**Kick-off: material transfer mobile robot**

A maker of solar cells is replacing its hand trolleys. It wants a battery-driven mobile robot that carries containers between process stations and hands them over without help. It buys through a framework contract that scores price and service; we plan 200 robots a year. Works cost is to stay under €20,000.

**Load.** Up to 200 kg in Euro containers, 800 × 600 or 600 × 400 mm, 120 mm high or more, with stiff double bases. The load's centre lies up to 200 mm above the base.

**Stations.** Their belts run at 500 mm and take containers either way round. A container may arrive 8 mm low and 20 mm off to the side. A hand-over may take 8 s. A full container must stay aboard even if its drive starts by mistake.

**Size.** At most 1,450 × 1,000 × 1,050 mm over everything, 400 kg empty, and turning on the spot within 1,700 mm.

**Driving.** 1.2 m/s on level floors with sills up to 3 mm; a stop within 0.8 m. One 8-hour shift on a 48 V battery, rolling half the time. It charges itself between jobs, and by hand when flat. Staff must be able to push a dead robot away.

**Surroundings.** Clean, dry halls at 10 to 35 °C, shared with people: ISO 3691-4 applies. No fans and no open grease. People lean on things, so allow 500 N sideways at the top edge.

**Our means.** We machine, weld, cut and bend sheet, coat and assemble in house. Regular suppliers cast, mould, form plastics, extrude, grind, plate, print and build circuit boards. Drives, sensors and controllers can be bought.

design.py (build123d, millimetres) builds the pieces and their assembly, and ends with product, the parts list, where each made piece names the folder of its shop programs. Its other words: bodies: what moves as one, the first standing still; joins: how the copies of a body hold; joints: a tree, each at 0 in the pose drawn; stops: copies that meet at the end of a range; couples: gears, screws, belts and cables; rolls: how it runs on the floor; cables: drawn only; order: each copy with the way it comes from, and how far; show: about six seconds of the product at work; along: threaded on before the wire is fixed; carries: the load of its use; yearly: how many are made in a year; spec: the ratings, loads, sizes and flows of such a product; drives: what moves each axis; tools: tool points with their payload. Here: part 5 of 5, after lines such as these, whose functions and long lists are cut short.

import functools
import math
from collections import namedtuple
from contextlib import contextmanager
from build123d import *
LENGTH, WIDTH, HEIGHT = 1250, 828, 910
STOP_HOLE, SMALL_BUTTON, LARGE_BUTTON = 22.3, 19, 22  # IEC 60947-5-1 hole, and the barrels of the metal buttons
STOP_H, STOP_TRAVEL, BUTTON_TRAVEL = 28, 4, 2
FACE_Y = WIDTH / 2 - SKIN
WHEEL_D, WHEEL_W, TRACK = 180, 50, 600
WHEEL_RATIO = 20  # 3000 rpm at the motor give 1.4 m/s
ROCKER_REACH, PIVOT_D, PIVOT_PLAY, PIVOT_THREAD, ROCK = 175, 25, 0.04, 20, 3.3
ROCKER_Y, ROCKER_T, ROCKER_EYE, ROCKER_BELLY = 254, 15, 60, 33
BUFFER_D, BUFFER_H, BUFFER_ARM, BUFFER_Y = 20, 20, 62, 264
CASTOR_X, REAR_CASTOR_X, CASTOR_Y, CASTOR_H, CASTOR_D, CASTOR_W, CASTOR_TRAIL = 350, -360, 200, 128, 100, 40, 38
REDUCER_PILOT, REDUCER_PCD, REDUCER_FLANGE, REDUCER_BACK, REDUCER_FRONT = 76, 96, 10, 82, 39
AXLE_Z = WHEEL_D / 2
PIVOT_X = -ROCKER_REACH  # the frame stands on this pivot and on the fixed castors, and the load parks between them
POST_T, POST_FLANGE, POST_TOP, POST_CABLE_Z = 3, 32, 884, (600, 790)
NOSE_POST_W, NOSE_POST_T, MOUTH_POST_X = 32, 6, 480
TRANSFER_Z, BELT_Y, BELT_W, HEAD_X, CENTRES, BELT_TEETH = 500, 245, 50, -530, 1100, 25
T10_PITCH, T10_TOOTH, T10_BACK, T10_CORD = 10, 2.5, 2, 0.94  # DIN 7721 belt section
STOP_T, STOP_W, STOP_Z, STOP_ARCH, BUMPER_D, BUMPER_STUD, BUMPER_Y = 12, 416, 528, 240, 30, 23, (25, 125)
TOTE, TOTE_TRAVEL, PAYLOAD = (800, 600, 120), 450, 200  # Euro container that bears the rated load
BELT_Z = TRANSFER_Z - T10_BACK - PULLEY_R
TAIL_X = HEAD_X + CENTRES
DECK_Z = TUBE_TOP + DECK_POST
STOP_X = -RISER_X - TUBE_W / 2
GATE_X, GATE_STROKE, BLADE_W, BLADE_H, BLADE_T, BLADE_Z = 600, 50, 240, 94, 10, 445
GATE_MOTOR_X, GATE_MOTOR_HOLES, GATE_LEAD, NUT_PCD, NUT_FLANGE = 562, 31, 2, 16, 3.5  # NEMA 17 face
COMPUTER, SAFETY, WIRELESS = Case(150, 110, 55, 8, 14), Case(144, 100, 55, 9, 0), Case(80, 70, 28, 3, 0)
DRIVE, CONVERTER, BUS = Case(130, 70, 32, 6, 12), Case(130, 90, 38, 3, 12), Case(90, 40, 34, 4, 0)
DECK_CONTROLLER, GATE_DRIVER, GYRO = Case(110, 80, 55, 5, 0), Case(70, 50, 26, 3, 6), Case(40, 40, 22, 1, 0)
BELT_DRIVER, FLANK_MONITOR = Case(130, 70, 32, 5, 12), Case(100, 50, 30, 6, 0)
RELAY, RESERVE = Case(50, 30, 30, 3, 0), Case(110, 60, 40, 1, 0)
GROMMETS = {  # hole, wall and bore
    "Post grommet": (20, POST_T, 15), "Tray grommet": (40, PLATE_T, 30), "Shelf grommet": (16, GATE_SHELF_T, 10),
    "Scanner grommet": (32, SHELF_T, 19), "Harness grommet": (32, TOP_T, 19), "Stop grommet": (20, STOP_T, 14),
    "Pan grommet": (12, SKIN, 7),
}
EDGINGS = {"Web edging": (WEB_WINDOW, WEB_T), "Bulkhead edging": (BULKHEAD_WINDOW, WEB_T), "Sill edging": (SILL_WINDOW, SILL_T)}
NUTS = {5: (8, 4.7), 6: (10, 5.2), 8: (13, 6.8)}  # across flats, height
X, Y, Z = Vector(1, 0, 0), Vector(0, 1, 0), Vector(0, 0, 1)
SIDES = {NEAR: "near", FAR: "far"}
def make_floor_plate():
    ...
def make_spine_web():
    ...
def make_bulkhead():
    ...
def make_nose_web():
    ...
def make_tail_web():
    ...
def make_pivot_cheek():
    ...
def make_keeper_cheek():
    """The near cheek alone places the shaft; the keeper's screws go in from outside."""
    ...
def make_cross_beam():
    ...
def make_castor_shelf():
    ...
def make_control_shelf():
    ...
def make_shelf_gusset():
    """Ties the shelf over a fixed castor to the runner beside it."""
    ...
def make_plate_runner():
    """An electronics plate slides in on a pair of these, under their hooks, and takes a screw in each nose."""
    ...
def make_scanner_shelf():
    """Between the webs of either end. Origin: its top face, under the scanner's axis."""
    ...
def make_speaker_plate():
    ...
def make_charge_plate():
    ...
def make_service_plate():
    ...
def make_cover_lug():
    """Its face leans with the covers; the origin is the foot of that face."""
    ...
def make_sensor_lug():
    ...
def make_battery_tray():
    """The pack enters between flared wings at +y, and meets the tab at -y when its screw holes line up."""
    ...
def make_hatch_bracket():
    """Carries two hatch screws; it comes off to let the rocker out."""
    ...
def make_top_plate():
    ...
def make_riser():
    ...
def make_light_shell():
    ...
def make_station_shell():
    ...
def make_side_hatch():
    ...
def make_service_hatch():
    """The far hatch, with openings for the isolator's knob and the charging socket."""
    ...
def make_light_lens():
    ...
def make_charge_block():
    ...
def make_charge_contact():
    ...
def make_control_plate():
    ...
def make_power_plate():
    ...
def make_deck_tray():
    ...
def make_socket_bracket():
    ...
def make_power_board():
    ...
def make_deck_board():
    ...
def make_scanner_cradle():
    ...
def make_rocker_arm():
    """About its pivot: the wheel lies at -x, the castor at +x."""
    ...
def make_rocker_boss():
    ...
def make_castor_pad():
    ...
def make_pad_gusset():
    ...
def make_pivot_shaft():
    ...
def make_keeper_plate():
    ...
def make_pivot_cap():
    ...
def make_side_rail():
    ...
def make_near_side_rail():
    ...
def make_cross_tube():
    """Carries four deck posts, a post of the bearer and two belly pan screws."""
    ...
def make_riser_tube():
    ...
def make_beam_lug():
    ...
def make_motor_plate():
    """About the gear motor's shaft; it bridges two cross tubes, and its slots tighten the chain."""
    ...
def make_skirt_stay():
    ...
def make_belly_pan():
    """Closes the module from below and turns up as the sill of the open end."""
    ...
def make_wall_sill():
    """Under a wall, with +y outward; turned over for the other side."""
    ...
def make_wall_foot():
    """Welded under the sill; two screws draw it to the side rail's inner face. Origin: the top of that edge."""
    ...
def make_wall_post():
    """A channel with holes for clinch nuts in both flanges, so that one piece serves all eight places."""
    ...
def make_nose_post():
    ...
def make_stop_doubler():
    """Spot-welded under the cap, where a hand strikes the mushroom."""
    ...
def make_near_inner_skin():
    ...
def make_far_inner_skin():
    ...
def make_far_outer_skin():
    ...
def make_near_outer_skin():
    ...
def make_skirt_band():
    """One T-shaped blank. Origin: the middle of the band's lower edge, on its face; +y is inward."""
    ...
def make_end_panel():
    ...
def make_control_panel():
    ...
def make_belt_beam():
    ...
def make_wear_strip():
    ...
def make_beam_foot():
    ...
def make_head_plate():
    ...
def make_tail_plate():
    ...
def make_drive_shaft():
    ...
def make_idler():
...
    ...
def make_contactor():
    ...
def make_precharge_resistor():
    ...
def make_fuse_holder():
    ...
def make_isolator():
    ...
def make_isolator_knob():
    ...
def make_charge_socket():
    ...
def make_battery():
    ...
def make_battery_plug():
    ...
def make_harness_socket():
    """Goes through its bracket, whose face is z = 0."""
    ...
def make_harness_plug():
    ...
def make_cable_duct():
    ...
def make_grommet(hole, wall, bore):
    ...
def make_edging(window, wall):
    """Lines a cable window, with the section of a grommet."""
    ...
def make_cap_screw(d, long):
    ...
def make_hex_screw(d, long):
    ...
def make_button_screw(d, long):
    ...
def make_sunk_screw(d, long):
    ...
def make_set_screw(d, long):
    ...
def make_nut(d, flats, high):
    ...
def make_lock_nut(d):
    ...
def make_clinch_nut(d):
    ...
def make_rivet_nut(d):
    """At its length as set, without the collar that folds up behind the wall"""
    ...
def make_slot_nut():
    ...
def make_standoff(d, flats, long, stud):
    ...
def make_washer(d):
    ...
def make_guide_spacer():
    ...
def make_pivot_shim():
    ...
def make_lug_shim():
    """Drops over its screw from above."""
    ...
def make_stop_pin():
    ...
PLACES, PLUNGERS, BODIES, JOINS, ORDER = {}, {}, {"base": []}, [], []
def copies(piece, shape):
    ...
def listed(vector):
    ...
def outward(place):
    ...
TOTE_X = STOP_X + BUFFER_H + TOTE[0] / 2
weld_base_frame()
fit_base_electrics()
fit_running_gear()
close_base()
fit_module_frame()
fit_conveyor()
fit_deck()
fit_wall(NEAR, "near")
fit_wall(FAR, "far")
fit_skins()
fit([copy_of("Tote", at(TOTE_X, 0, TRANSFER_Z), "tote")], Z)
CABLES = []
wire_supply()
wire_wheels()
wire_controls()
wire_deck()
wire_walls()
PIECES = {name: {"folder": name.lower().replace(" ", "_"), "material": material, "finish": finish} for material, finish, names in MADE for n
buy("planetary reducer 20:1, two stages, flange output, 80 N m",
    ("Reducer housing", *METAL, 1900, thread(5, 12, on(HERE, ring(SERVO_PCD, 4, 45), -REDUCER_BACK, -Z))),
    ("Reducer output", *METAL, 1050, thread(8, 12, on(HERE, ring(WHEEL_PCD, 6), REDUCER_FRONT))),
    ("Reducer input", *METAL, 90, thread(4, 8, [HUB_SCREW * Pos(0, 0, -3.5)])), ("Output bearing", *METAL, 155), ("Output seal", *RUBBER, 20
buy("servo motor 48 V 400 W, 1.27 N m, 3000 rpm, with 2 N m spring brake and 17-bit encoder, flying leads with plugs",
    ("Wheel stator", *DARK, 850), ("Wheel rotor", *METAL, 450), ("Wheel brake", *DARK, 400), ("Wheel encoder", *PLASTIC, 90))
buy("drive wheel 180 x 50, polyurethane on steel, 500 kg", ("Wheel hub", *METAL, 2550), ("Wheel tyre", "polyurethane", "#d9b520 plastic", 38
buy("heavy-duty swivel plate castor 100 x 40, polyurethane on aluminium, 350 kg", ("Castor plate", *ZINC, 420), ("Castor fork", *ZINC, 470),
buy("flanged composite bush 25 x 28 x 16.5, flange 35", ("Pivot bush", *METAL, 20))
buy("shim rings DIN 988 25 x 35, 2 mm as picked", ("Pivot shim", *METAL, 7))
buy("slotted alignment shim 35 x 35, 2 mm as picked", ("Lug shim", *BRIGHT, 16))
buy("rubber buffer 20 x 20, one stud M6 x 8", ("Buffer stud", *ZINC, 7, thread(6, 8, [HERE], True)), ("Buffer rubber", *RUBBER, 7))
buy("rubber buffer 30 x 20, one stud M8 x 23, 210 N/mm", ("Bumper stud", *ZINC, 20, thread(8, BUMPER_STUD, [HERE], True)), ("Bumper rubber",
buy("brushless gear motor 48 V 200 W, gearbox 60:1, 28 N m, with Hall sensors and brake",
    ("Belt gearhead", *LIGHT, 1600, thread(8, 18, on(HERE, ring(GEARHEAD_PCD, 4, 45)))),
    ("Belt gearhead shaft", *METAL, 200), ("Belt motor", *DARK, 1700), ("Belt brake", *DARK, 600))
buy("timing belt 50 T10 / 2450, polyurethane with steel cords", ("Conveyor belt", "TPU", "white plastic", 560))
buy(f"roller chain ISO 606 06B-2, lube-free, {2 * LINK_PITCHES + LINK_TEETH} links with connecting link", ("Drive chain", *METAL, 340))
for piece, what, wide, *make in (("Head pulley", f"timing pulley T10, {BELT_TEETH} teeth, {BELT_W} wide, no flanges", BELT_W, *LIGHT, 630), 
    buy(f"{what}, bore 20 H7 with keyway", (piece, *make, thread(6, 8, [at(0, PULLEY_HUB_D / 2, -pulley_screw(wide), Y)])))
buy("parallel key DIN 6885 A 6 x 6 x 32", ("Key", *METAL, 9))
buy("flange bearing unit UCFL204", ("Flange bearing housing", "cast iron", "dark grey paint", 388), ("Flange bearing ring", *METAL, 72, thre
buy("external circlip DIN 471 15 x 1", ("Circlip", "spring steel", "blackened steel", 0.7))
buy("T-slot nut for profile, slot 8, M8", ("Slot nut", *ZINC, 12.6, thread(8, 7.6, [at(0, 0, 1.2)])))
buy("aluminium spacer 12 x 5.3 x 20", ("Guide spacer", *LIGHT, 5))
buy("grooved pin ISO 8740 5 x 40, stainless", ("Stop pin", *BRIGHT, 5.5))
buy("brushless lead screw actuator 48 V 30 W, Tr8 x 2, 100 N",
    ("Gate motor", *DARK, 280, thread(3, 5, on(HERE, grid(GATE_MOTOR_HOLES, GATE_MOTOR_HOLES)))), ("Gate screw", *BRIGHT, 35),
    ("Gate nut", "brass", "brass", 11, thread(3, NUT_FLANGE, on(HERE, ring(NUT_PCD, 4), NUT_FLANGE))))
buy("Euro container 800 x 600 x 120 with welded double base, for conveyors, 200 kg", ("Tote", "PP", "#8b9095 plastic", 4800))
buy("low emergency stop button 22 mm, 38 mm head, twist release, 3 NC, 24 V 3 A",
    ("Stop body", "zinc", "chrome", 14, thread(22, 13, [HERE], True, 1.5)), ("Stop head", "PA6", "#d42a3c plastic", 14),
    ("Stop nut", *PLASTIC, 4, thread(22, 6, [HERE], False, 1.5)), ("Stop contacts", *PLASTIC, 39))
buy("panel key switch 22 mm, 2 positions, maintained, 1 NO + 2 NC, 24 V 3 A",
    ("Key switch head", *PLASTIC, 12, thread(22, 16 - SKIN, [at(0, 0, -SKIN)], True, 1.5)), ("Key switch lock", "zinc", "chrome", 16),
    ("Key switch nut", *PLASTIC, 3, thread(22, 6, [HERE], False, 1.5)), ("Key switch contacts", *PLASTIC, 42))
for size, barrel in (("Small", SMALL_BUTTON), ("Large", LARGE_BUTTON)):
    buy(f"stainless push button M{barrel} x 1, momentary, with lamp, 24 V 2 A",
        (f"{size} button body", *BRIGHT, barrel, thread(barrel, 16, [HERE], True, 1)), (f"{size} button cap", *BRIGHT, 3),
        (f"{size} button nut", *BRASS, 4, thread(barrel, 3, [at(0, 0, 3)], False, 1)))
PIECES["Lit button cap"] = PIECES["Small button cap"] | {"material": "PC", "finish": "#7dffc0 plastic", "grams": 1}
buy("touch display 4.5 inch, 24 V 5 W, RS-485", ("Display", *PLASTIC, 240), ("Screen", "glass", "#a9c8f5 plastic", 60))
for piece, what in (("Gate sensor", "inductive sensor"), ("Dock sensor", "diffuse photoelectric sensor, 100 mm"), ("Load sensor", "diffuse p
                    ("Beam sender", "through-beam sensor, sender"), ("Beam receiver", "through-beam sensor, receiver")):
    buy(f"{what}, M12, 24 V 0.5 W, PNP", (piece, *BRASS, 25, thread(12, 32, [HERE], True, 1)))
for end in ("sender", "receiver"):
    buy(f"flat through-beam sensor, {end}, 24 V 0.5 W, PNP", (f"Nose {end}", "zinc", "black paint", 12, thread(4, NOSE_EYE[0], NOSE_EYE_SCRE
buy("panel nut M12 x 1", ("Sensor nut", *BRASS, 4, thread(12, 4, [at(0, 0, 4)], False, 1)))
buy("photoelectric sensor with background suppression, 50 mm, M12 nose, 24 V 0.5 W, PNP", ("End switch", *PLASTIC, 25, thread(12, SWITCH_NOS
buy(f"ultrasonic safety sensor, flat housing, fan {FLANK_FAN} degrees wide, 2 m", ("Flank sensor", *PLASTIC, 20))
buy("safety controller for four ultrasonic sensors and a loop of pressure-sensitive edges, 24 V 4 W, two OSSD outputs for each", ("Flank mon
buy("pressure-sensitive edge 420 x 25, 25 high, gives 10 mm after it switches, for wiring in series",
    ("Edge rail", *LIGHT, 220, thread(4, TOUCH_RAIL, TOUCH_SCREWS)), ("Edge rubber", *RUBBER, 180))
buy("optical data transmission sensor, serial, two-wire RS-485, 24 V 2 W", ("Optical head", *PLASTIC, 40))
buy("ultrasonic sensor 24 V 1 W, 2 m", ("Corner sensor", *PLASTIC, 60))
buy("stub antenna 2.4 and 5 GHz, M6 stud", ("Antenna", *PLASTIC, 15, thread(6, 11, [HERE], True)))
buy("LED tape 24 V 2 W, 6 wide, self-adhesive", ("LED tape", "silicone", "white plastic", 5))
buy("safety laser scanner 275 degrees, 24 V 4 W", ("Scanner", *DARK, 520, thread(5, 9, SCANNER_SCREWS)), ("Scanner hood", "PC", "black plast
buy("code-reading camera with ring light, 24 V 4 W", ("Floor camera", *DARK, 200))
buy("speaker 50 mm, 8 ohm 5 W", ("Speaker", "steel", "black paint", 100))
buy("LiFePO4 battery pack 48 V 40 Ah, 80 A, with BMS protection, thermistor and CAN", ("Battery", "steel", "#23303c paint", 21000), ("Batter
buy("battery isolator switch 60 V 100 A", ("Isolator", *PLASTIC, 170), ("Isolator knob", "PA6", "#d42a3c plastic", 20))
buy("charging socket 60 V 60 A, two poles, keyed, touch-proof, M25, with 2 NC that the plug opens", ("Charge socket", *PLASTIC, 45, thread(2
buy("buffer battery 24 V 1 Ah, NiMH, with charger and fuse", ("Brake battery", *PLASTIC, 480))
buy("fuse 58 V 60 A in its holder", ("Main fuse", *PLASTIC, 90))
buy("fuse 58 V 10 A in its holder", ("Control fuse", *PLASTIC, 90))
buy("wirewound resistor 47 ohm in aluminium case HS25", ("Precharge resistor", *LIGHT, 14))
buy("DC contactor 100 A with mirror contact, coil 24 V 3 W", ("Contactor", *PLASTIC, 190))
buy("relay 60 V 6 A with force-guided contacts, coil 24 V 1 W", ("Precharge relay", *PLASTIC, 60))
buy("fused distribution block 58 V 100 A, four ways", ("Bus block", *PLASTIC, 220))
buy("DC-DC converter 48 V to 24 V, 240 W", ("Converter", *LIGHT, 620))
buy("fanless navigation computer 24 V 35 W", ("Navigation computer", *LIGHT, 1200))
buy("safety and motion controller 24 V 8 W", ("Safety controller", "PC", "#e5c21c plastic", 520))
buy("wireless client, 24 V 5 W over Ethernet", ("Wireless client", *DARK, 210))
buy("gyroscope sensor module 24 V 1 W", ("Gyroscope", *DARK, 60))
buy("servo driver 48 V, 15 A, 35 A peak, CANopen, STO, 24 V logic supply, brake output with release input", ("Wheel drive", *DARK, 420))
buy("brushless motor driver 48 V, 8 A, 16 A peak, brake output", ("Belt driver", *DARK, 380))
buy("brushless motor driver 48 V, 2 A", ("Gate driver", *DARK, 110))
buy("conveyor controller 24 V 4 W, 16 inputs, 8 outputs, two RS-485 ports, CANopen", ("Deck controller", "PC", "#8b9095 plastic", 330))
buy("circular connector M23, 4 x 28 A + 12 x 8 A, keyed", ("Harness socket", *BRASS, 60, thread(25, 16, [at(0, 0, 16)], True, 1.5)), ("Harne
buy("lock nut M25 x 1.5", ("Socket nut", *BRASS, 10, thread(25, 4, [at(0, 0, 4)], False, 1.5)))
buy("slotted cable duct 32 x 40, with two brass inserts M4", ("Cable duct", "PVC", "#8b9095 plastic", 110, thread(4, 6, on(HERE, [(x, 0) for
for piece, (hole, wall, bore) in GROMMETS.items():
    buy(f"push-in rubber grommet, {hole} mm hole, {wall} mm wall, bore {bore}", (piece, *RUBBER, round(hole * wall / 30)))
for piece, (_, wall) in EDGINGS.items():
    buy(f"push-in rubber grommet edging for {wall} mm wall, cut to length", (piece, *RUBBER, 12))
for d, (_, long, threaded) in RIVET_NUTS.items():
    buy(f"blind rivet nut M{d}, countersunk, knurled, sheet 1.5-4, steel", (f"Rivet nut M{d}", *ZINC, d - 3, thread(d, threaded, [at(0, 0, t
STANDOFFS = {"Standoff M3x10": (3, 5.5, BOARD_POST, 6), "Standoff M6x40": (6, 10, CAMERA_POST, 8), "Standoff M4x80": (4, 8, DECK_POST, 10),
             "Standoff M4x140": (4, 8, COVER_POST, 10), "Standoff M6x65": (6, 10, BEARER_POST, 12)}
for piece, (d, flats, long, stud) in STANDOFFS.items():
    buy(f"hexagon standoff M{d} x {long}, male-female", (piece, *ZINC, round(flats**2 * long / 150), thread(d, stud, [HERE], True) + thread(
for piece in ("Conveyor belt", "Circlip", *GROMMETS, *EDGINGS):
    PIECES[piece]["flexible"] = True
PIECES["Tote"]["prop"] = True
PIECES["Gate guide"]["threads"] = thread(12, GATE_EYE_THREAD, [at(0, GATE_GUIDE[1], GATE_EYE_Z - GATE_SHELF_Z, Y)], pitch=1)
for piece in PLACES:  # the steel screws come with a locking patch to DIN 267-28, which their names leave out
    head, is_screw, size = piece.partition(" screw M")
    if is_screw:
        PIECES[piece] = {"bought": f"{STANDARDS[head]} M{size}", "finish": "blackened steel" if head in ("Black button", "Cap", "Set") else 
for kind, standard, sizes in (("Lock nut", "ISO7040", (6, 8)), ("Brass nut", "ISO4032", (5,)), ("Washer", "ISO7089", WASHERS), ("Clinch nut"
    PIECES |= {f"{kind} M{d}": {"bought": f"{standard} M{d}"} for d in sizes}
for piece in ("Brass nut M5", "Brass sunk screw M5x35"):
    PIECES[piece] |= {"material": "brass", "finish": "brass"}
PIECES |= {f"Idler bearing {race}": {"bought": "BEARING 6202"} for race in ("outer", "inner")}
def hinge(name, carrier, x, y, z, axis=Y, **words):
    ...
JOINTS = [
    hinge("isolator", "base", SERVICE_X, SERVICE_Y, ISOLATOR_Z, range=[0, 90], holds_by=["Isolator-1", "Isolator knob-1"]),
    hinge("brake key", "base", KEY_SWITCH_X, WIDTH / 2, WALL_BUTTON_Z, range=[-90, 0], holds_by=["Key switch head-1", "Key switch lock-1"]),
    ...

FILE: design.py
JOINTS += [{"name": name, "type": "slide", "on": "base", "moves": name, "at": listed(place.position), "axis": listed(-outward(place)), "range": [0, travel]}
           for name, (place, travel) in PLUNGERS.items()]
COUPLES = [
    {"follows": "conveyor", "drive": "belt motor", "between": ["Drive sprocket-2", "Drive sprocket-1"], "belt": "Drive chain-1"},
    {"follows": "gate screw", "drive": "gate", "ratio": -360 / GATE_LEAD, "between": ["Gate screw-1", "Gate nut-1"], "unit": True},
]
DRIVES = [
    {"joint": "belt motor", "by": ["Belt gearhead-1", "Belt gearhead shaft-1"], "rated": 28, "peak": 42, "speed": 300, "brake": True},
    {"joint": "gate", "by": ["Gate motor-1", "Gate screw-1"], "rated": 100, "peak": 150, "speed": 50},
]
STOPS = [{"joint": "gate", "at": end, "between": ["Gate blade-1", "Stop pin-1"]} for end in (-GATE_STROKE, 0)]
WHEELS = []
for k, (s, side) in enumerate(SIDES.items(), 1):
    rocker = f"{side} rocker"
    # Nothing holds a rocker but the floor under its two wheels
    JOINTS += [hinge(rocker, "base", PIVOT_X, s * ROCKER_Y, AXLE_Z, range=[-ROCK, ROCK], holds_by="load"),
               hinge(f"{side} wheel", rocker, 0, s * TRACK / 2, AXLE_Z), hinge(f"{side} rotor", rocker, 0, s * (ROCKER_Y - REDUCER_BACK), AXLE_Z),
               hinge(f"{side} idler", "base", TAIL_X, s * BELT_Y, BELT_Z)]
    STOPS += [{"joint": rocker, "at": e * ROCK, "between": [f"Rocker arm-{k}", f"Buffer rubber-{k + e + 1}"]} for e in SIDES]
    COUPLES += [{"follows": f"{side} rotor", "drive": f"{side} wheel", "ratio": WHEEL_RATIO, "between": [f"Reducer input-{k}", f"Reducer output-{k}"], "unit": True},
                {"follows": f"{side} idler", "drive": "conveyor", "between": [f"Idler-{k}", f"Head pulley-{k}"], "belt": f"Conveyor belt-{k}"}]
    DRIVES.append({"joint": f"{side} wheel", "by": [f"Wheel stator-{k}", f"Wheel rotor-{k}"], "rated": 23, "peak": 69, "speed": 900, "brake": True})
    WHEELS.append([f"{side} wheel", f"Wheel tyre-{k}"])
    for castor, carrier, x in ((f"{side} front castor", "base", CASTOR_X), (f"{side} rear castor", rocker, REAR_CASTOR_X)):
        JOINTS += [hinge(f"{castor} swivel", carrier, x, s * CASTOR_Y, CASTOR_H, Z), hinge(f"{castor} wheel", f"{castor} swivel", x - CASTOR_TRAIL, s * CASTOR_Y, CASTOR_D / 2)]
        WHEELS.append([f"{castor} wheel", *BODIES[f"{castor} wheel"]])
BELT_TURN = 360 / (BELT_TEETH * T10_PITCH)  # degrees for each mm of belt

if __name__ == "__main__":
    assembly = Compound(children=[
        *copies("Floor plate", make_floor_plate()),  # Floor plate
        *copies("Spine web", make_spine_web()),  # Spine web
        *copies("Battery tray", make_battery_tray()),  # Battery tray
        *copies("Bulkhead", make_bulkhead()),  # Bulkhead
        *copies("Tail web", make_tail_web()),  # Tail web
        *copies("Castor shelf", make_castor_shelf()),  # Castor shelf
        *copies("Speaker plate", make_speaker_plate()),  # Speaker plate
        *copies("Cross beam", make_cross_beam()),  # Cross beam
        *copies("Pivot cheek", make_pivot_cheek()),  # Pivot cheek

        *copies("Nose web", make_nose_web()),  # Nose web
        *copies("Control shelf", make_control_shelf()),  # Control shelf
        *copies("Keeper cheek", make_keeper_cheek()),  # Keeper cheek
        *copies("Scanner shelf", make_scanner_shelf()),  # Scanner shelf
        *copies("Plate runner", make_plate_runner()),  # Plate runner
        *copies("Shelf gusset", make_shelf_gusset()),  # Shelf gusset
        *copies("Service plate", make_service_plate()),  # Service plate
        *copies("Charge plate", make_charge_plate()),  # Charge plate
        *copies("Cover lug", make_cover_lug()),  # Cover lug
        *copies("Sensor lug", make_sensor_lug()),  # Sensor lug
        *copies("Charge block", make_charge_block()),  # Charge block
        *copies("Charge contact", make_charge_contact()),  # Charge contact
        *copies("Control plate", make_control_plate()),  # Control plate
        *copies("Power plate", make_power_plate()),  # Power plate
        *copies("Power board", make_power_board()),  # Power board
        *copies("Pivot shaft", make_pivot_shaft()),  # Pivot shaft
        *copies("Keeper plate", make_keeper_plate()),  # Keeper plate
        *copies("Rocker arm", make_rocker_arm()),  # Rocker arm
        *copies("Rocker boss", make_rocker_boss()),  # Rocker boss
        *copies("Castor pad", make_castor_pad()),  # Castor pad
        *copies("Pad gusset", make_pad_gusset()),  # Pad gusset
        *copies("Pivot cap", make_pivot_cap()),  # Pivot cap
        *copies("Hatch bracket", make_hatch_bracket()),  # Hatch bracket
        *copies("Top plate", make_top_plate()),  # Top plate
        *copies("Riser", make_riser()),  # Riser
        *copies("Scanner cradle", make_scanner_cradle()),  # Scanner cradle
        *copies("Light shell", make_light_shell()),  # Light shell
        *copies("Light lens", make_light_lens()),  # Light lens
        *copies("Station shell", make_station_shell()),  # Station shell
        *copies("Side hatch", make_side_hatch()),  # Side hatch
        *copies("Service hatch", make_service_hatch()),  # Service hatch
        *copies("Side rail", make_side_rail()),  # Side rail
        *copies("Near side rail", make_near_side_rail()),  # Near side rail
        *copies("Cross tube", make_cross_tube()),  # Cross tube
        *copies("Riser tube", make_riser_tube()),  # Riser tube
        *copies("Motor plate", make_motor_plate()),  # Motor plate
        *copies("Beam lug", make_beam_lug()),  # Beam lug
        *copies("Skirt stay", make_skirt_stay()),  # Skirt stay
        *copies("End stop", make_end_stop()),  # End stop
        *copies("Stop cover", make_stop_cover()),  # Stop cover
        *copies("Gate rib", make_gate_rib()),  # Gate rib
        *copies("Gate shelf", make_gate_shelf()),  # Gate shelf
        *copies("Gate guide", make_gate_guide()),  # Gate guide
        *copies("Gate blade", make_gate_blade()),  # Gate blade
        *copies("Gate arm", make_gate_arm()),  # Gate arm
        *copies("Gate pad", make_gate_pad()),  # Gate pad
        *copies("Belly pan", make_belly_pan()),  # Belly pan
        *copies("Drive shaft", make_drive_shaft()),  # Drive shaft
        *copies("Belt beam", make_belt_beam()),  # Belt beam
        *copies("Wear strip", make_wear_strip()),  # Wear strip
        *copies("Head plate", make_head_plate()),  # Head plate
        *copies("Beam foot", make_beam_foot()),  # Beam foot
        *copies("Idler", make_idler()),  # Idler
        *copies("Idler axle", make_idler_axle()),  # Idler axle
        *copies("Tail plate", make_tail_plate()),  # Tail plate
        *copies("Deck tray", make_deck_tray()),  # Deck tray
        *copies("Socket bracket", make_socket_bracket()),  # Socket bracket
        *copies("Deck board", make_deck_board()),  # Deck board
        *copies("Middle bearer", make_middle_bearer()),  # Middle bearer
        *copies("Slide rail", make_slide_rail()),  # Slide rail
        *copies("Deck", make_deck()),  # Deck
        *copies("Near side deck", make_near_side_deck()),  # Near side deck
        *copies("Far side deck", make_far_side_deck()),  # Far side deck
        *copies("Mouth plate", make_mouth_plate()),  # Mouth plate
        *copies("Wall sill", make_wall_sill()),  # Wall sill
        *copies("Wall foot", make_wall_foot()),  # Wall foot
        *copies("Wall post", make_wall_post()),  # Wall post
        *copies("Nose post", make_nose_post()),  # Nose post
        *copies("Near inner skin", make_near_inner_skin()),  # Near inner skin
        *copies("Stop doubler", make_stop_doubler()),  # Stop doubler
        *copies("Guide rail", make_guide_rail()),  # Guide rail
        *copies("Guide face", make_guide_face()),  # Guide face
        *copies("Far inner skin", make_far_inner_skin()),  # Far inner skin
        *copies("End panel", make_end_panel()),  # End panel
        *copies("Far outer skin", make_far_outer_skin()),  # Far outer skin
        *copies("Near outer skin", make_near_outer_skin()),  # Near outer skin
        *copies("Skirt band", make_skirt_band()),  # Skirt band
        *copies("Control panel", make_control_panel()),  # Control panel
        *copies("Clinch nut M6", make_clinch_nut(6)),  # Clinch nut M6
        *copies("Web edging", make_edging(*EDGINGS["Web edging"])),  # Web edging
        *copies("Bulkhead edging", make_edging(*EDGINGS["Bulkhead edging"])),  # Bulkhead edging
        *copies("Standoff M6x40", make_standoff(*STANDOFFS["Standoff M6x40"])),  # Standoff M6x40
        *copies("Floor camera", make_floor_camera()),  # Floor camera
        *copies("Gyroscope", make_cased_unit(GYRO)),  # Gyroscope
        *copies("Wheel drive", make_cased_unit(DRIVE)),  # Wheel drive
        *copies("Cable duct", make_cable_duct()),  # Cable duct
        *copies("Corner sensor", make_corner_sensor()),  # Corner sensor
        *copies("Speaker", make_speaker()),  # Speaker
        *copies("Isolator", make_isolator()),  # Isolator
        *copies("Isolator knob", make_isolator_knob()),  # Isolator knob
        *copies("Charge socket", make_charge_socket()),  # Charge socket
        *copies("Brass nut M5", make_nut(5, *NUTS[5])),  # Brass nut M5
        *copies("Tray grommet", make_grommet(*GROMMETS["Tray grommet"])),  # Tray grommet
        *copies("Navigation computer", make_cased_unit(COMPUTER)),  # Navigation computer
        *copies("Safety controller", make_cased_unit(SAFETY)),  # Safety controller
        *copies("Wireless client", make_cased_unit(WIRELESS)),  # Wireless client
        *copies("Converter", make_cased_unit(CONVERTER)),  # Converter
        *copies("Bus block", make_bus_block()),  # Bus block
        *copies("Contactor", make_contactor()),  # Contactor
        *copies("Main fuse", make_fuse_holder()),  # Main fuse
        *copies("Control fuse", make_fuse_holder()),  # Control fuse
        *copies("Precharge resistor", make_precharge_resistor()),  # Precharge resistor
        *copies("Standoff M3x10", make_standoff(*STANDOFFS["Standoff M3x10"])),  # Standoff M3x10
        *copies("Buffer stud", make_buffer_stud(BUFFER_D, 6, 8)),  # Buffer stud
        *copies("Buffer rubber", make_buffer_rubber(BUFFER_D)),  # Buffer rubber
        *copies("Pivot bush", make_pivot_bush()),  # Pivot bush
        *copies("Pivot shim", make_pivot_shim()),  # Pivot shim
        *copies("Reducer output", make_reducer_output()),  # Reducer output
        *copies("Reducer input", make_reducer_input()),  # Reducer input
        *copies("Output bearing", make_output_bearing()),  # Output bearing
        *copies("Output seal", make_output_seal()),  # Output seal
        *copies("Reducer housing", make_reducer_housing()),  # Reducer housing
        *copies("Wheel rotor", make_wheel_rotor()),  # Wheel rotor
        *copies("Wheel stator", make_wheel_stator()),  # Wheel stator
        *copies("Wheel brake", make_wheel_brake()),  # Wheel brake
        *copies("Wheel encoder", make_wheel_encoder()),  # Wheel encoder
        *copies("Wheel hub", make_wheel_hub()),  # Wheel hub
        *copies("Wheel tyre", make_wheel_tyre()),  # Wheel tyre
        *copies("Castor wheel", make_castor_wheel()),  # Castor wheel
        *copies("Castor plate", make_castor_plate()),  # Castor plate
        *copies("Castor fork", make_castor_fork()),  # Castor fork
        *copies("Battery", make_battery()),  # Battery
        *copies("Battery plug", make_battery_plug()),  # Battery plug
        *copies("Harness grommet", make_grommet(*GROMMETS["Harness grommet"])),  # Harness grommet
        *copies("Scanner grommet", make_grommet(*GROMMETS["Scanner grommet"])),  # Scanner grommet
        *copies("Washer M12", make_washer(12)),  # Washer M12
        *copies("Scanner", make_scanner()),  # Scanner
        *copies("Scanner hood", make_scanner_hood()),  # Scanner hood
        *copies("LED tape", make_led_tape()),  # LED tape
        *copies("Antenna", make_antenna()),  # Antenna
        *copies("Lock nut M6", make_lock_nut(6)),  # Lock nut M6
        *copies("Rivet nut M4", make_rivet_nut(4)),  # Rivet nut M4
        *copies("Rivet nut M5", make_rivet_nut(5)),  # Rivet nut M5
        *copies("Rivet nut M6", make_rivet_nut(6)),  # Rivet nut M6
        *copies("Stop grommet", make_grommet(*GROMMETS["Stop grommet"])),  # Stop grommet
        *copies("Shelf grommet", make_grommet(*GROMMETS["Shelf grommet"])),  # Shelf grommet
        *copies("Gate motor", make_gate_motor()),  # Gate motor
        *copies("Gate screw", make_gate_screw()),  # Gate screw
        *copies("Gate nut", make_gate_nut()),  # Gate nut
        *copies("Gate sensor", make_barrel_sensor()),  # Gate sensor
        *copies("Sensor nut", make_nut(12, 17, 4)),  # Sensor nut
        *copies("Stop pin", make_stop_pin()),  # Stop pin
        *copies("Dock sensor", make_barrel_sensor()),  # Dock sensor
        *copies("Flank sensor", make_flank_sensor()),  # Flank sensor
        *copies("Pan grommet", make_grommet(*GROMMETS["Pan grommet"])),  # Pan grommet
        *copies("Edge rail", make_edge_rail()),  # Edge rail
        *copies("Edge rubber", make_edge_rubber()),  # Edge rubber
        *copies("Belt gearhead", make_belt_gearhead()),  # Belt gearhead
        *copies("Belt motor", make_belt_motor()),  # Belt motor
        *copies("Belt brake", make_belt_brake()),  # Belt brake
        *copies("Belt gearhead shaft", make_belt_gearhead_shaft()),  # Belt gearhead shaft
        *copies("Key", make_key()),  # Key
        *copies("Drive sprocket", make_drive_sprocket()),  # Drive sprocket
        *copies("Slot nut", make_slot_nut()),  # Slot nut
        *copies("Lug shim", make_lug_shim()),  # Lug shim
        *copies("Washer M8", make_washer(8)),  # Washer M8
        *copies("Flange bearing housing", make_flange_bearing_housing()),  # Flange bearing housing
        *copies("Flange bearing ring", make_flange_bearing_ring()),  # Flange bearing ring
        *copies("Washer M10", make_washer(10)),  # Washer M10
        *copies("Idler bearing outer", make_idler_bearing_outer()),  # Idler bearing outer
        *copies("Idler bearing inner", make_idler_bearing_inner()),  # Idler bearing inner
        *copies("Circlip", make_circlip()),  # Circlip
        *copies("Head pulley", make_head_pulley()),  # Head pulley
        *copies("Conveyor belt", make_conveyor_belt()),  # Conveyor belt
        *copies("Drive chain", make_drive_chain()),  # Drive chain
        *copies("Harness socket", make_harness_socket()),  # Harness socket
        *copies("Harness plug", make_harness_plug()),  # Harness plug
        *copies("Socket nut", make_nut(25, 30, 4)),  # Socket nut
        *copies("Belt driver", make_cased_unit(BELT_DRIVER)),  # Belt driver
        *copies("Flank monitor", make_cased_unit(FLANK_MONITOR)),  # Flank monitor
        *copies("Brake battery", make_cased_unit(RESERVE)),  # Brake battery
        *copies("Precharge relay", make_cased_unit(RELAY)),  # Precharge relay
        *copies("Deck controller", make_cased_unit(DECK_CONTROLLER)),  # Deck controller
        *copies("Gate driver", make_cased_unit(GATE_DRIVER)),  # Gate driver
        *copies("Standoff M4x80", make_standoff(*STANDOFFS["Standoff M4x80"])),  # Standoff M4x80
        *copies("Standoff M4x140", make_standoff(*STANDOFFS["Standoff M4x140"])),  # Standoff M4x140
        *copies("Standoff M6x65", make_standoff(*STANDOFFS["Standoff M6x65"])),  # Standoff M6x65
        *copies("Bumper stud", make_buffer_stud(BUMPER_D, 8, BUMPER_STUD)),  # Bumper stud
        *copies("Bumper rubber", make_buffer_rubber(BUMPER_D)),  # Bumper rubber
        *copies("Lock nut M8", make_lock_nut(8)),  # Lock nut M8
        *copies("End switch", make_end_switch()),  # End switch
        *copies("Clinch nut M5", make_clinch_nut(5)),  # Clinch nut M5
        *copies("Clinch nut M4", make_clinch_nut(4)),  # Clinch nut M4
        *copies("Sill edging", make_edging(*EDGINGS["Sill edging"])),  # Sill edging
        *copies("Post grommet", make_grommet(*GROMMETS["Post grommet"])),  # Post grommet
        *copies("Guide spacer", make_guide_spacer()),  # Guide spacer
        *copies("Stop body", make_stop_body()),  # Stop body
        *copies("Stop head", make_stop_head()),  # Stop head
        *copies("Stop nut", make_stop_nut()),  # Stop nut
        *copies("Stop contacts", make_stop_contacts()),  # Stop contacts
        *copies("Beam sender", make_barrel_sensor()),  # Beam sender
        *copies("Beam receiver", make_barrel_sensor()),  # Beam receiver
        *copies("Nose sender", make_nose_eye()),  # Nose sender
        *copies("Nose receiver", make_nose_eye()),  # Nose receiver
        *copies("Key switch head", make_key_switch_head()),  # Key switch head
        *copies("Key switch lock", make_key_switch_lock()),  # Key switch lock
        *copies("Key switch nut", make_stop_nut()),  # Key switch nut
        *copies("Key switch contacts", make_key_switch_contacts()),  # Key switch contacts
        *copies("Load sensor", make_barrel_sensor()),  # Load sensor
        *copies("Optical head", make_optical_head()),  # Optical head
        *copies("Large button body", make_button_body(LARGE_BUTTON)),  # Large button body
        *copies("Large button cap", make_button_cap(LARGE_BUTTON)),  # Large button cap
        *copies("Large button nut", make_nut(LARGE_BUTTON, 25, 3)),  # Large button nut
        *copies("Display", make_display()),  # Display
        *copies("Screen", make_screen()),  # Screen
        *copies("Small button body", make_button_body(SMALL_BUTTON)),  # Small button body
        *copies("Small button cap", make_button_cap(SMALL_BUTTON)),  # Small button cap
        *copies("Small button nut", make_nut(SMALL_BUTTON, 22, 3)),  # Small button nut
        *copies("Lit button cap", make_button_cap(SMALL_BUTTON)),  # Lit button cap
        *copies("Tote", make_tote()),  # Tote
        *copies("Black button screw M4x25", make_button_screw(4, 25)),  # Black button screw M4x25
        *copies("Black button screw M4x8", make_button_screw(4, 8)),  # Black button screw M4x8
        *copies("Black button screw M5x10", make_button_screw(5, 10)),  # Black button screw M5x10
        *copies("Brass sunk screw M5x35", make_sunk_screw(5, 35)),  # Brass sunk screw M5x35
        *copies("Button screw M5x10", make_button_screw(5, 10)),  # Button screw M5x10
        *copies("Button screw M5x12", make_button_screw(5, 12)),  # Button screw M5x12
        *copies("Button screw M5x25", make_button_screw(5, 25)),  # Button screw M5x25
        *copies("Cap screw M10x20", make_cap_screw(10, 20)),  # Cap screw M10x20
        *copies("Cap screw M10x25", make_cap_screw(10, 25)),  # Cap screw M10x25
        *copies("Cap screw M12x30", make_cap_screw(12, 30)),  # Cap screw M12x30
        *copies("Cap screw M3x10", make_cap_screw(3, 10)),  # Cap screw M3x10
        *copies("Cap screw M3x6", make_cap_screw(3, 6)),  # Cap screw M3x6
        *copies("Cap screw M3x8", make_cap_screw(3, 8)),  # Cap screw M3x8
        *copies("Cap screw M4x10", make_cap_screw(4, 10)),  # Cap screw M4x10
        *copies("Cap screw M4x12", make_cap_screw(4, 12)),  # Cap screw M4x12
        *copies("Cap screw M4x8", make_cap_screw(4, 8)),  # Cap screw M4x8
        *copies("Cap screw M5x10", make_cap_screw(5, 10)),  # Cap screw M5x10
        *copies("Cap screw M5x12", make_cap_screw(5, 12)),  # Cap screw M5x12
        *copies("Cap screw M5x16", make_cap_screw(5, 16)),  # Cap screw M5x16
        *copies("Cap screw M6x12", make_cap_screw(6, 12)),  # Cap screw M6x12
        *copies("Cap screw M6x16", make_cap_screw(6, 16)),  # Cap screw M6x16
        *copies("Cap screw M6x20", make_cap_screw(6, 20)),  # Cap screw M6x20
        *copies("Cap screw M6x35", make_cap_screw(6, 35)),  # Cap screw M6x35
        *copies("Cap screw M8x16", make_cap_screw(8, 16)),  # Cap screw M8x16
        *copies("Cap screw M8x20", make_cap_screw(8, 20)),  # Cap screw M8x20
        *copies("Cap screw M8x25", make_cap_screw(8, 25)),  # Cap screw M8x25
        *copies("Cap screw M8x65", make_cap_screw(8, 65)),  # Cap screw M8x65
        *copies("Hex screw M8x20", make_hex_screw(8, 20)),  # Hex screw M8x20
        *copies("Set screw M6x6", make_set_screw(6, 6)),  # Set screw M6x6
        *copies("Set screw M6x8", make_set_screw(6, 8)),  # Set screw M6x8
        *copies("Sunk screw M4x10", make_sunk_screw(4, 10)),  # Sunk screw M4x10
        *copies("Sunk screw M5x12", make_sunk_screw(5, 12)),  # Sunk screw M5x12
        *copies("Sunk screw M5x35", make_sunk_screw(5, 35)),  # Sunk screw M5x35
        *copies("Sunk screw M6x20", make_sunk_screw(6, 20)),  # Sunk screw M6x20
        *copies("Sunk screw M6x25", make_sunk_screw(6, 25)),  # Sunk screw M6x25
    ])

product = {
    "name": "Material transfer mobile robot",
    "yearly": 200,
    "pieces": PIECES,
    "bodies": BODIES,
    "joins": JOINS,
    "joints": JOINTS,
    "stops": STOPS,
    "couples": COUPLES,
    "drives": DRIVES,
    "rolls": {"along": [1, 0, 0], "wheels": WHEELS},
    # The load parks ahead of the rockers' pivot: the middle of a carrier 800 long by 265, that of one 400 long by 65. With the full
    # payload, its centre 200 over the belts, the fixed castors stay down to 5.1 and 3.2 m/s2; a stop is 1.4, the drives' peak 2.7.
    # Laden, the driven wheels bear a third of the weight; the fixed castors bear 210 kg each as the load leaves the belts.
    "tools": [{"on": "Wear strip-1", "at": [TOTE_X, 0, TRANSFER_Z], "payload_kg": PAYLOAD}],
    "carries": [{"on": ["Wear strip-1", "Wear strip-2"], "newtons": round(9.81 * PAYLOAD)}],
    # Rails. Battery 48 V, 80 A at most, through the 60 A fuse and the isolator (10 mm2), behind which every load lies.
    #   Drive bus 48 V, 60 A: contactors K1 and K2 in series, bus block. K2 closes first, and relay K4 lays the resistor across K1
    #   until the drives are charged. The safety controller reads the mirror contacts of K1 to K4, and won't start with one welded.
    #   Charging 54.6 V, 30 A: contacts, contactor K3. A hand charger in the far flank's socket joins between fuse and isolator:
    #   it charges with the robot switched off, and wakes a flat pack. Its plug opens two contacts to the safety controller, which
    #   then holds STO and keeps K1 to K4 open, whether current flows or not.
    #   Control 24 V, 10 A: 10 A fuse, converter, power board, which fuses computer, safety controller, module, lights and coils.
    #   The BMS gives charge and temperature to the safety controller by CAN, which sends it to sleep at a tenth of the charge.
    # Wheel motors (11 A, 33 A peak), their brakes and encoders: a flying lead each, plugged in at their wheel drive behind the hatch;
    #   supply from the bus block; CANopen, STO and 24 V for logic and encoders from the safety controller.
    # Brake release, 24 V, 0.7 A, in series: brake battery, the key switch's closing contact, the third contact of each stop button,
    #   button 5 while it is held, harness, both wheel drives' release inputs. The key's two opening contacts break both stop channels,
    #   so that nothing drives meanwhile, and any stop button closes the brakes again. It works with the isolator off or the pack flat.
    # Belt motor (6 A), its Hall sensors and brake: a cable each to the belt driver. Gate motor (0.8 A): gate driver.
    #   Both drivers hang on the drive bus through the harness; the deck controller commands them, and feeds the display.
    # Three stop buttons, two channels each: in series on the deck board, through the harness to the safety controller. It ramps the
    #   wheels down at 1.4 m/s2 (stop category 1), and within 1 s sets STO and drops K1, K2 and K4, which cuts all four drives and closes
    #   the brakes. Both scanners (beam 150 above the floor) do the same, and so do the four flank sensors, through their monitor, in turns.
    #   The two flank edges, in series on that monitor, do it at all times. Turns are held to 0.25 rad/s on the spot, where a stop ramps
    #   them down at 2 rad/s2, and to 0.08 rad/s while travelling.
    # Buttons and their five lamps, end, gate, dock, load, mouth and nose sensors, optical head (RS-485): deck board, then deck controller.
    #   The mouth and nose beams lie on either side of the gate: it rises, and the robot leaves, only while both are clear.
    # Camera, gyroscope, corner sensors, speaker, wireless client with both antennas: navigation computer. There is no fan.
    "cables": CABLES,
    "order": ORDER,
    "show": [
        {"move": {"button 2": BUTTON_TRAVEL}, "seconds": 0.2},
        {"light": True, "seconds": 0.2},
        {"move": {"roll": 600, "button 2": 0}, "seconds": 1.2},
        {"move": {"gate": -GATE_STROKE}, "seconds": 0.6},
        {"move": {"belt motor": BELT_TURN * TOTE_TRAVEL, "tote": TOTE_TRAVEL}, "seconds": 1.6},
        {"move": {"belt motor": 0, "tote": 0}, "seconds": 1.4},
        {"move": {"gate": 0}, "seconds": 0.6},
        {"move": {"roll": 0}, "seconds": 1.2},
    ],
    "spec": {"size": [LENGTH, WIDTH, HEIGHT + STOP_H], "grams": 350000, "volts": 48, "run_hours": 8, "loads": [
        {"on": "Gate blade-1", "newtons": 4300, "way": [1, 0, 0], "at": [GATE_X - BLADE_T / 2, 0, TRANSFER_Z + 20]},  # the belts drive the full load into the pad at 0.2 m/s
        {"on": "Wall post-4", "newtons": 500, "way": [0, 1, 0], "at": [MOUTH_POST_X, -FACE_Y, POST_TOP]},  # a shove on a wall's top, at the open end
        {"on": "End stop-1", "newtons": 2900, "way": [-1, 0, 0], "at": [STOP_X, 0, STOP_Z]},  # the full load arrives at 0.2 m/s
        {"on": "Middle bearer-1", "newtons": 900, "way": [0, 0, -1], "at": [0, 0, DECK_Z]},  # its share of the full load in a carrier with a thin floor
    ]},
}
